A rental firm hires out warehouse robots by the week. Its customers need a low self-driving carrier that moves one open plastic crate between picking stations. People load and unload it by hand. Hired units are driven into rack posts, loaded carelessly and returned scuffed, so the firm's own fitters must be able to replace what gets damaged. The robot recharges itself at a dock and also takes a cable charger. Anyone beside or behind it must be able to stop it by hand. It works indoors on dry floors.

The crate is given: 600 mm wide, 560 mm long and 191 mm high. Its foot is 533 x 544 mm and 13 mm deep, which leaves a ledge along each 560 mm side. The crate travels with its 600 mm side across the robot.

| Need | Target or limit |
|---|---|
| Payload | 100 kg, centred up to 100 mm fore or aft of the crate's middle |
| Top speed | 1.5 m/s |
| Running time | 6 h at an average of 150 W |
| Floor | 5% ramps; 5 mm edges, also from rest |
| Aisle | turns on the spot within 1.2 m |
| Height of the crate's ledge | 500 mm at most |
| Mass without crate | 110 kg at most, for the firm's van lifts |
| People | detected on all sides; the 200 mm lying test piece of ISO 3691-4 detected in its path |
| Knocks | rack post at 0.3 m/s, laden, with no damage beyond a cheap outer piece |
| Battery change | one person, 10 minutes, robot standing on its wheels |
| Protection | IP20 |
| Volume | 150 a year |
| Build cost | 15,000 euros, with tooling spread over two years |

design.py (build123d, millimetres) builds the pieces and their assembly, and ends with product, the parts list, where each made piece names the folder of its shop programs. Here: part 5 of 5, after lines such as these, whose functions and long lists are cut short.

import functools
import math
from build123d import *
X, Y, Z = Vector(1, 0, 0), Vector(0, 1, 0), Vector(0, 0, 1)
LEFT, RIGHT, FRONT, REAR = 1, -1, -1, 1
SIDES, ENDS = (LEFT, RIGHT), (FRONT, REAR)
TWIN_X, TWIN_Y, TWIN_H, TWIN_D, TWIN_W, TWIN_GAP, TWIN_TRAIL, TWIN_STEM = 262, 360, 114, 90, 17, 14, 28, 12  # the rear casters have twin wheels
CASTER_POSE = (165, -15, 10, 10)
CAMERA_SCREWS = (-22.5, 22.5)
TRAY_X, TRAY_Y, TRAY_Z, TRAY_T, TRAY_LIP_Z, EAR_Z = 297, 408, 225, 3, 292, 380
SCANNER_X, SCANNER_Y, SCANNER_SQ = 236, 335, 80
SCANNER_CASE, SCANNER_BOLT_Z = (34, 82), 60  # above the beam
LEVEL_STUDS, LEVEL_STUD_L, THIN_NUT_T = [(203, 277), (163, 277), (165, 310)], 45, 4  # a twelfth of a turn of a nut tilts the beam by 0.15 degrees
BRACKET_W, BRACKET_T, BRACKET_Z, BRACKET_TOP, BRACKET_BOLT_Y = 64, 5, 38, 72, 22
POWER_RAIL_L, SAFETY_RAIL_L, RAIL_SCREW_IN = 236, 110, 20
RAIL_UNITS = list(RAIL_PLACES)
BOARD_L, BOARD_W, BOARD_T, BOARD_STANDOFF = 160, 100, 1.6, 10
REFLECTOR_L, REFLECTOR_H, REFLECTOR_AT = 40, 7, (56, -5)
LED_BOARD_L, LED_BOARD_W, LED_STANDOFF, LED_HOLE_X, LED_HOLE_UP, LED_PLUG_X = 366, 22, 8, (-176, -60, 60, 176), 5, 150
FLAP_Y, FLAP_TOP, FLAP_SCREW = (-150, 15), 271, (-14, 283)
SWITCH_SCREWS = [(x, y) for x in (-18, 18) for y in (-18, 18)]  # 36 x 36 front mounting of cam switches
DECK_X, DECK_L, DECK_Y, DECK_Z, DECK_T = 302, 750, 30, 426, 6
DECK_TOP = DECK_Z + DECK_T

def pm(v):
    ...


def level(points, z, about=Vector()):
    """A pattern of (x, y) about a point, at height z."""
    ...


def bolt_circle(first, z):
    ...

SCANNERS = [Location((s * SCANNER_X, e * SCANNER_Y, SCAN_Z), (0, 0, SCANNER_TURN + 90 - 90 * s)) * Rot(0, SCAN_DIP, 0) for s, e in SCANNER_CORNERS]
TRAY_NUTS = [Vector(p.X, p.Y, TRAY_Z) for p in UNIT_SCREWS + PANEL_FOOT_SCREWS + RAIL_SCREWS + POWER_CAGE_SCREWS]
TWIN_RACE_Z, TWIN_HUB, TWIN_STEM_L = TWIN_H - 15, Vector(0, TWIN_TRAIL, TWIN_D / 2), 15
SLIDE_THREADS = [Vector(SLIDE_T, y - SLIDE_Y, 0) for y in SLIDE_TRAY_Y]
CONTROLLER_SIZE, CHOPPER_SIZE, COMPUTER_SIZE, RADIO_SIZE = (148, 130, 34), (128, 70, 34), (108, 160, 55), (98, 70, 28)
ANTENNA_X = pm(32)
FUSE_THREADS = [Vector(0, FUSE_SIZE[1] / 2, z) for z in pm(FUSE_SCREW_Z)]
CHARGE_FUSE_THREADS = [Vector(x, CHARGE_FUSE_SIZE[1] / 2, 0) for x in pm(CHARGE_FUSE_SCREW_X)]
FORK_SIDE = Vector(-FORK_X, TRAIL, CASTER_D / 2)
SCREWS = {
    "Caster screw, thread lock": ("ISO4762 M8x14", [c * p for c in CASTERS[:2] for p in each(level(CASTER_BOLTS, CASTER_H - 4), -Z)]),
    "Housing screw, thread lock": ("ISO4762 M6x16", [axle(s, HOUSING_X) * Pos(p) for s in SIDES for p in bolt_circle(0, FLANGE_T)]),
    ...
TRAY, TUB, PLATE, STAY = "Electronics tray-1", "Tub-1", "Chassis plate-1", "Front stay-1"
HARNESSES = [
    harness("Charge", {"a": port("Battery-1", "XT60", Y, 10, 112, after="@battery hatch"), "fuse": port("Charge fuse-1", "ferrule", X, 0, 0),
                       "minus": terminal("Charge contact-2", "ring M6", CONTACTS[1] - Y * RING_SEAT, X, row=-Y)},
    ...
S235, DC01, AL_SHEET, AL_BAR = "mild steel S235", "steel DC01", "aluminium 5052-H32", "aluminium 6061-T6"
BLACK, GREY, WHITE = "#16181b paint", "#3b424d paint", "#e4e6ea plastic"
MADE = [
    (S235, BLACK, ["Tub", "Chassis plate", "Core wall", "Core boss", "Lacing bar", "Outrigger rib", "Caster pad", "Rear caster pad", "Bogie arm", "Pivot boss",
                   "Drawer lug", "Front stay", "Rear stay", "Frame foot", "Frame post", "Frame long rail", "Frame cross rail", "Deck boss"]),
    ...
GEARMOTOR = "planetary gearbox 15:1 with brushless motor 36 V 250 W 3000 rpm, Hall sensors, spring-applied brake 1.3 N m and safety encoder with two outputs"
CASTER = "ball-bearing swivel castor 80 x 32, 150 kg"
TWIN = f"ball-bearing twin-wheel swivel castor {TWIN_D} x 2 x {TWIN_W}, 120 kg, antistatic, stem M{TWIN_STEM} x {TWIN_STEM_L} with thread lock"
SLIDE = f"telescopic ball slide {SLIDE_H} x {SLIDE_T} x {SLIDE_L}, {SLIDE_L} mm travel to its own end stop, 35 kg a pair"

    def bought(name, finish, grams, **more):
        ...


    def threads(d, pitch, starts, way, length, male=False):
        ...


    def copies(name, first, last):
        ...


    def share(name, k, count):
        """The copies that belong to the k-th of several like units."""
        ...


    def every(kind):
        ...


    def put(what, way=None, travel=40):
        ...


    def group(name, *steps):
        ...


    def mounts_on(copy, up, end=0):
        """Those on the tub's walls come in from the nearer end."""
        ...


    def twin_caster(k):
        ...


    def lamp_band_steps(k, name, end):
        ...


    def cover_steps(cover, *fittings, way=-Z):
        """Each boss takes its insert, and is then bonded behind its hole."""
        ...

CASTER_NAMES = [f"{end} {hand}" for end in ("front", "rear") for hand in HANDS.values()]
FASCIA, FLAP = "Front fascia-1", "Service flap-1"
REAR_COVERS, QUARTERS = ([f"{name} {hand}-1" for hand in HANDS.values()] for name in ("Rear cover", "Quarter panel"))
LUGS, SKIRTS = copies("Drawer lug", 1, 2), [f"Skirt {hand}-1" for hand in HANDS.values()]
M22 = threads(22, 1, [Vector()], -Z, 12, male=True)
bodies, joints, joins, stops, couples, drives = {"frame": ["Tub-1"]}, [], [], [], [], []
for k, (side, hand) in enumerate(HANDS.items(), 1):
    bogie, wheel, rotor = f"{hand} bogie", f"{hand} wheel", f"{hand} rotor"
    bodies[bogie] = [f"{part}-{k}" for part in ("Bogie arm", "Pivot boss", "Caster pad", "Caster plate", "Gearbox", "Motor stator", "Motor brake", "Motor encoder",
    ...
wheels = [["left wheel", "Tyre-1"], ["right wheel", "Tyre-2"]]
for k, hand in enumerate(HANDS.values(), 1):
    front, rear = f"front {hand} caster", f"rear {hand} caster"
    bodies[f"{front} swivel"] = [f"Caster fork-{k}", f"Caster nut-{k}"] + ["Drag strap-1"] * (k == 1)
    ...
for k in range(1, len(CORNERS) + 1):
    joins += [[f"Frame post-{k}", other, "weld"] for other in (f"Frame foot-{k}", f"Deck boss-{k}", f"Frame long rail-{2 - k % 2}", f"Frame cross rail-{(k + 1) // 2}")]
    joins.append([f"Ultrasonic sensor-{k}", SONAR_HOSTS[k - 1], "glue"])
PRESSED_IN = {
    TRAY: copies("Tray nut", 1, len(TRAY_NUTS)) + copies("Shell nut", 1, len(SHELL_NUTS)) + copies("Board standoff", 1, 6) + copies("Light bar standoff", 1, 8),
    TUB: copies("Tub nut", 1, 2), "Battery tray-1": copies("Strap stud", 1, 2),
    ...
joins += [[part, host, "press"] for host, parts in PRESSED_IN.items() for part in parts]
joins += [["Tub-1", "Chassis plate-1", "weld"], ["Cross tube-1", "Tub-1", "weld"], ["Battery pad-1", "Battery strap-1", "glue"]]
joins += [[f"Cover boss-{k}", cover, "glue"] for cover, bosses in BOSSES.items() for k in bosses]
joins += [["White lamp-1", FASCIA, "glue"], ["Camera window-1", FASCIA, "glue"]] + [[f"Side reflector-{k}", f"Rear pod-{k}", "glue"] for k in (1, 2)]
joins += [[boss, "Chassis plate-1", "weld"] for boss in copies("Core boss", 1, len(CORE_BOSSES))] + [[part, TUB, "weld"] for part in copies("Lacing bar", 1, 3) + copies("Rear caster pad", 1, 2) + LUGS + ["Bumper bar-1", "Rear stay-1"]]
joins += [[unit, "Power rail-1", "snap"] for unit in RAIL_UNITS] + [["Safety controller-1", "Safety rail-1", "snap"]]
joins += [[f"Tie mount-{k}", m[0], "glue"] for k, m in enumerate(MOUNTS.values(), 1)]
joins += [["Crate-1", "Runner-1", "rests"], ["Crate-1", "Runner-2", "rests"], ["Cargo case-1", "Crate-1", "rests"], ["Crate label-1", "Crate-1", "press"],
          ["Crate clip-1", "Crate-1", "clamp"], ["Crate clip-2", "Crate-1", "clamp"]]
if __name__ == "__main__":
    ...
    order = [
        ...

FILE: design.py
        group("front apron", put("Front apron-1"), put(PRESSED_IN["Front apron-1"], Z)),
        put("@front apron", -Y), put(every("Apron screw, thread lock"), -Z), put("Depth camera-1", -Y), put(every("Camera screw"), -Z),
        put(copies("Front bumper", 1, 2), -Y, 60), *[put(f"Rear bumper-{k}", (X * s + Y).normalized(), 60) for k, s in enumerate(SIDES, 1)], put(every("Bumper screw, thread lock"), -Z),
        put(twin_caster(1), -Z, 140), put(twin_caster(2), -Z, 140),
        *cover_steps(FASCIA, put(["White lamp-1", "Camera window-1"], Y)), *[step for cover in REAR_COVERS + QUARTERS for step in cover_steps(cover)],
        put(f"@{FASCIA}", -Y, 60), *[put(f"@{cover}", Y, 60) for cover in REAR_COVERS], *[put(f"@{panel}", X * s, 50) for s, panel in zip(SIDES, QUARTERS)],
        put(every("Cover screw, nylon patch"), Z),
        *[group(skirt, put(skirt), put(PRESSED_IN[skirt], -Z, 10)) for skirt in SKIRTS], *[put(f"@{skirt}", X * s, 50) for s, skirt in zip(SIDES, SKIRTS)],
        put(every("Skirt top screw, thread lock"), Z), put(every("Skirt screw, thread lock"), -Z),
        put(copies("Levelling stud", 1, 6), Z), put(share("Levelling nut", 1, 6), Z), put(share("Levelling nut", 2, 6), Z),

        group("control panel", put("Control pod-1"), put("Stop collar-2", Y), put(["Stop button-2", "Reset button-1", "Brake release switch-1"], Y, 70), put(copies("Panel nut", 6, 8), -Y, 50),
              put(["Main switch-1", "Fuse holder-1"], -Y), put(every("Switch screw") + every("Fuse holder screw"), Y), put("Switch knob-1", Y)),
        *[group(f"scanner {k}", put(f"Scanner bracket-{k}"), put(f"Safety scanner-{k}", place.x_axis.direction), put(share("Scanner screw, thread lock", k, 2), -place.x_axis.direction))
          for k, place in enumerate(SCANNERS, 1)],
        group("electronics", put(TRAY), put(copies("Tray nut", 1, len(TRAY_NUTS)) + copies("Board standoff", 1, 6), -Z),
              put(copies("Shell nut", 1, 10), X), put(copies("Shell nut", 11, 19), -X), put(share("Light bar standoff", 1, 4), Y), put(share("Light bar standoff", 2, 4), -Y),
              put(copies("Grommet", 1, 4), Z), mounts_on(TRAY, Z), put(["Power rail-1", "Safety rail-1"], Z), put(every("Rail screw, thread lock"), Z),
              put(RAIL_UNITS + ["Safety controller-1"], Z), put("Interface board-1", Z), put(every("Board screw"), Z),
              *[step for k, s, stop, nut in ((1, RIGHT, 1, 5), (2, LEFT, 3, 9)) for step in (
                  put(f"Stop cup-{k}", X * s), put(share("Cup screw, thread lock", k, 2), X * s), put(f"Stop collar-{stop}", X * s),
                  put(f"Stop button-{stop}", X * s, 80), put(f"Panel nut-{nut}", -X * s, 50))],
              *lamp_band_steps(1, "Front", FRONT), *lamp_band_steps(2, "Rear", REAR),
              put(["Computer-1", "Radio-1", "Sounder-1"], Z), put("@control panel", Z), put(every("Unit screw, thread lock") + every("Panel screw, thread lock"), Z), put(copies("Antenna", 1, 2), Z)),
        put("@electronics", Z, 60), put("@scanner 1", Z, 210), put("@scanner 2", Z, 210), put(copies("Bracket nut", 1, 6) + every("Earth screw"), Z),
        group("upper frame", put("Frame cross rail-1"), put("Frame post-1", X), put("Frame post-2", -X), put(copies("Frame long rail", 1, 2), Y),
              put(copies("Frame post", 3, 4), Y), put("Frame cross rail-2", Z), put(copies("Frame foot", 1, 4), -Z), put(copies("Deck boss", 1, 4), Z), put(copies("Rivet nut", 1, 6), Z)),
        put("@upper frame", Z, 170), put(every("Frame screw, thread lock"), Z),

        {"put": ["Power cage-1"], "path": [Z * 18, -Y * 74, Z * 200]}, put(every("Cage screw, thread lock"), Z),
        group("padded strap", put("Battery strap-1"), put("Battery pad-1", -Z, 160)),
        group("battery pack", put("Battery tray-1"), put(copies("Strap stud", 1, 2), -Z, 60),
              *[step for k, s in enumerate(SIDES, 1) for step in (put(f"Slide member-{k}", X * s), put(share("Slide screw, thread lock", k + 2, 3), -X * s))],
              put("Battery-1", Z, 90), put("@padded strap", Z, 160), put(copies("Strap nut", 1, 2), Z)),
        put("@battery pack", Y, 370), put(every("Battery tray screw, thread lock"), Y, 80),
        group("battery hatch", put("Battery hatch-1"), put(["Contact block-1", "Charge fuse-1"], -Y), put(every("Contact block screw"), Y),
              put(copies("Charge contact", 1, 2), Y), put(copies("Contact nut", 1, 2), -Y), put(copies("Contact nut", 3, 4), -Y)),
        put("@battery hatch", Y), put(every("Hatch screw, thread lock"), Y),
        put("Front cap-1", -Y, 70), put("Rear cap-1", Y, 70),
        put(share("Cap screw", 1, 2) + share("Cap screw", 3, 2), X), put(share("Cap screw", 2, 2) + share("Cap screw", 4, 2), -X),
        put("Flank left-1", X, 50), put(copies("Flank screw", 1, 3), X), put("Flank right-1", -X, 50), put(copies("Flank screw", 4, 7), -X),
        *cover_steps(FLAP, way=-X), {"put": [f"@{FLAP}"], "path": [-Z * (TRAY_LIP_Z - FLAP_TOP + 2), X * 40]}, put(every("Flap screw"), X),
        put("Top cover-1", Z, 50), put(every("Top cover screw"), Z),
        *[group(rail, put(rail), put(PRESSED_IN[rail], -Z, 10)) for rail in PRESSED_IN if rail.startswith("Deck")],
        group("deck", put("Deck plate-1"), put("@Deck side rail-1", X), put("@Deck side rail-2", -X), put("@Deck end rail-1", -Z), put("@Deck end rail-2", -Z),
              put(every("Deck rail screw, thread lock"), Z), put(copies("Runner", 1, 2), Z), put(every("Runner screw, thread lock"), -Z, 60),
              put(copies("Locator", 1, 4) + ["Front strip-1"], Z), put(every("Locator screw, thread lock") + every("Strip screw, thread lock"), Z)),
        put("@deck", Z, 60), put(every("Deck screw, thread lock"), Z),
        group("load", put("Crate-1"), put("Crate label-1", -Y), put(copies("Crate clip", 1, 2), Z)), put("@load", Z), put("Cargo case-1", Z, 210),
    ]

    def casters(angle):
        return {f"{name} caster swivel": angle - pose for name, pose in zip(CASTER_NAMES, CASTER_POSE)}

    show = [{"light": True, "seconds": 0.4},
            {"move": {"roll": 100, **casters(0)}, "seconds": 0.9}, {"move": {"roll": 800}, "seconds": 1.9},
            {"move": {"roll": 700, **casters(180)}, "seconds": 0.9}, {"move": {"roll": 0}, "seconds": 1.9}]

    product = {
        "name": "Warehouse autonomous mobile robot",
        "yearly": 150,
        "pieces": {
            **{name: {"folder": name.lower().replace(" ", "_"), "material": material, "finish": finish} for material, finish, names in MADE for name in names},
            **{kind: {"bought": name} for kind, (name, _) in SCREWS.items()},
            **{name: {"bought": standard} for name, standard in {
                "Tray nut": "CLINCH M4", "Shell nut": "CLINCH M4", "Bracket nut": "ISO7040 M8", "Apron nut": "CLINCH M5", "Deck rail nut": "CLINCH M5",
                "Tub nut": "CLINCH M6", "Skirt nut": "CLINCH M4", "Sled nut": "CLINCH M5", "Controller stud": "STUD M5x15", "Controller nut": "ISO7040 M5",
                "Strap stud": "STUD M5x12", "Strap nut": "ISO7040 M5", "Caster nut": "ISO7040 M10", "Levelling stud": f"ROD M8x{LEVEL_STUD_L}", "Levelling nut": "ISO4035 M8",
                "Contact nut": "ISO4035 M6", "Insert": "INSERT M4x6", "Board standoff": f"STANDOFF M3x{BOARD_STANDOFF}", "Light bar standoff": f"STANDOFF M3x{LED_STANDOFF}",
                "Bearing outer ring": "BEARING 6005", "Bearing inner ring": "BEARING 6005"}.items()},
            "Battery tray nut": bought("unplated weld nut DIN 929 M6", "steel", 3, material=S235, threads=threads(6, 1, [-Z * 0.75], Z, 5.75)),
            **{kind: {"bought": SCREWS[kind][0], "finish": "blackened steel"} for kind in ("Skirt screw, thread lock", "Skirt top screw, thread lock", "Cover screw, nylon patch")},
            "Rivet nut": bought("countersunk blind rivet nut M4", "zinc steel", 1.2, threads=threads(4, 0.7, [-Z * 5], -Z, 6)),
            "Gearbox": bought(GEARMOTOR, "aluminium", 850, threads=threads(6, 1, bolt_circle(45, 0), -Z, 14)),
            "Gearbox output": bought(GEARMOTOR, "steel", 350),
            "Motor stator": bought(GEARMOTOR, BLACK, 850),
            "Motor rotor": bought(GEARMOTOR, "steel", 350),
            "Motor brake": bought(GEARMOTOR, "dark grey paint", 400),
            "Motor encoder": bought(GEARMOTOR, "black plastic", 80),
            "Pivot bush": bought("flanged bush ISO 2795 20 x 26 x 25", "bronze", 40, material="sintered bronze"),
            "Bearing circlip": bought("circlip DIN 472 47 x 1.75", "blackened steel", 7, material="spring steel", flexible=True),
            "Wheel key": bought("parallel key DIN 6885 A 8 x 7 x 16", "steel", 6),
            **dict.fromkeys(("Hub washer", "Pivot washer"), bought("hardened shaft end washer 8.4 x 34 x 4", "zinc steel", 27)),
            "Rubber buffer": bought("rubber buffer 15 x 15 with M4 x 10 stud", "black rubber", 6, material="rubber NR", threads=threads(4, 0.7, [Vector()], -Z, 10, male=True)),
            "Caster plate": bought(CASTER, "zinc steel", 330),
            "Caster fork": bought(CASTER, "zinc steel", 400, threads=threads(10, 1.5, [FORK_SIDE], -X, 15, male=True)),
            "Caster wheel": bought(CASTER, "#232326 plastic", 220),
            "Drag strap": bought("antistatic drag strap with eyelet", "black rubber", 4),
            "Twin caster stem": bought(TWIN, "blackened steel", 120, threads=threads(TWIN_STEM, 1.75, [Z * TWIN_H], Z, TWIN_STEM_L, male=True)),
            "Twin caster body": bought(TWIN, BLACK, 260),
            "Twin caster axle": bought(TWIN, "zinc steel", 40),
            "Twin caster wheel": bought(TWIN, "#2e3035 plastic", 100),
            "Slide channel": bought(f"{SLIDE}, fixed and middle member", "zinc steel", 240),
            "Slide member": bought(f"{SLIDE}, detachable drawer member", "zinc steel", 80, threads=threads(4, 0.7, SLIDE_THREADS, -X, 7.2)),
            "Battery": bought("LiFePO4 battery 38.4 V 30 Ah with BMS protection, thermistors, fuse and switched charge port", "#27477a plastic", 12000),
            "Battery pad": bought("self-adhesive foam strip 160 x 25 x 3", "black rubber", 2, material="foam"),
            "Motor controller": bought("dual brushless motor controller 60 V 2 x 20 A with safe torque off, ramp-stop input and isolated 24 V logic supply", "aluminium", 650),
            "Brake chopper": bought("self-powered brake chopper 50 V 15 A with dump resistor 3.3 ohm, 2 kJ a stop, and thermal cut-out", "aluminium", 400),
            "Computer": bought("fanless navigation computer 24 V 35 W", "dark grey paint", 1100),
            "Radio": bought("wireless LAN client 24 V 5 W", "#30343a plastic", 220, threads=threads(6.35, 0.706, [(x, -22, RADIO_SIZE[2]) for x in ANTENNA_X], Z, 7, male=True)),
            "Antenna": bought("dual-band stick antenna RP-SMA", "black plastic", 10, threads=threads(6.35, 0.706, [Vector()], Z, 9)),
            "Sounder": bought("piezo sounder 24 V 0.5 W", "black plastic", 20),
            "Safety controller": bought("two-channel safety controller 24 V 5 W with speed monitor, relay output and Ethernet, DIN rail clip", "#e8c417 plastic", 450),
            "Converter": bought("DC-DC converter 36 V to 24 V 150 W, DIN rail clip", "aluminium", 510),
            "Ground block": bought("distribution block 80 A, DIN rail clip", "#2c62b5 plastic", 80),
            "Fuse holder": bought("three-way panel fuse holder with lid and common feed, blade fuses 30 A, 10 A and 2 A 58 V", "black plastic", 130, threads=threads(4, 0.7, FUSE_THREADS, -Y, 9)),
            "Charge fuse": bought("fuse holder with blade fuse 20 A 58 V", "black plastic", 25, threads=threads(4, 0.7, CHARGE_FUSE_THREADS, -Y, 10)),
            "Precharge relay": bought("precharge relay 60 V with fusible resistor 22 ohm, coil 24 V 0.7 W with diode, DIN rail clip", "light grey plastic", 90),
            "Contactor": bought("DC contactor 60 V 40 A, coil 24 V 4 W with diode and mirror contact, DIN rail clip", "#6c7278 plastic", 300),
            "Power rail": bought(f"DIN rail 35 x 7.5 x {POWER_RAIL_L}", "zinc steel", 85),
            "Safety rail": bought(f"DIN rail 35 x 7.5 x {SAFETY_RAIL_L}", "zinc steel", 40),
            "Safety scanner": bought("safety laser scanner 270 degrees 24 V 6 W", "black plastic", 600,
                                     threads=threads(5, 0.8, [(-SCANNER_SQ / 2, y, SCANNER_BOLT_Z) for y in pm(BRACKET_BOLT_Y)], X, 12)),
            "Depth camera": bought("USB infrared depth camera 5 V 3 W", "#1a1d22 plastic", 72, threads=threads(3, 0.5, [X * x for x in CAMERA_SCREWS], Z, 8)),
            "Ultrasonic sensor": bought("ultrasonic sensor 3.3 V 0.1 W", "#2c313a plastic", 6),
            "Corner lamp": bought("low-dome amber LED panel lamp 22 mm 24 V 0.5 W", "#d9590f plastic", 13, threads=M22),
            "Side reflector": bought(f"self-adhesive amber reflector {REFLECTOR_L} x {REFLECTOR_H}", "#f0a030 plastic", 0.5, material="acrylic"),
            "White lamp": bought("white LED marker lamp 24 V 1 W", "#f4f9ff plastic", 15),
            "Green lamp": bought("green twin LED marker lamp 24 V 1 W", "#7df0bc plastic", 12),
            "Stop button": bought("emergency stop button 22 mm, two NC contacts 24 V 3 A", "red plastic", 45, threads=M22),
            "Stop collar": bought("yellow legend ring 60 mm", "yellow plastic", 4),
            "Reset button": bought("reset push button 22 mm 24 V 3 A", "blue plastic", 25, threads=M22),
            "Brake release switch": bought("key switch 22 mm with spring return, two NO contacts 24 V 3 A", "black plastic", 60, threads=M22),
            "Main switch": bought("three-pole rotary main switch 60 V 32 A, four-hole front mounting", "#30343a plastic", 160, threads=threads(4, 0.7, level(SWITCH_SCREWS, 0), -Z, 9)),
            "Switch knob": bought("knob for a 6 mm square spindle", "black plastic", 12),
            "Panel nut": bought("ring nut M22 x 1", "black plastic", 2, threads=threads(22, 1, [Vector()], Z, 5)),
            "Grommet": bought("open grommet for a 60 mm hole", "black rubber", 6, material="rubber EPDM"),
            "Wall grommet": bought("open grommet for a 20 mm hole", "black rubber", 2, material="rubber EPDM"),
            "Tie mount": bought("self-adhesive cable tie mount 19 x 19", "white plastic", 1, material="ABS"),
            "Crate": bought("ventilated stacking crate 600 x 560 x 190", "#122338 plastic", 2300, material="PP", prop=True),
            "Crate label": bought("press-in label plate 50 x 44", "white plastic", 1, prop=True),
            "Crate clip": bought("stacking corner clip", "#22262c plastic", 25, prop=True),
            "Cargo case": bought("parts case", "#22262c plastic", 900, prop=True),
        },
        "bodies": bodies, "joins": joins, "joints": joints, "stops": stops, "couples": couples, "drives": drives,
        "rolls": {"along": -Y, "wheels": wheels},
        "tools": [{"on": "Deck plate-1", "at": [0, DECK_Y, DECK_TOP], "payload_kg": 100}],
        "carries": [{"on": ["Runner-1", "Runner-2"], "newtons": 981}],
        "harnesses": HARNESSES,
        "order": order,
        "show": show,
        "spec": {"size": [None, 875, None], "grams": 100000, "volts": 38.4, "watts": 150, "run_hours": 6, "ip": 20},
    }
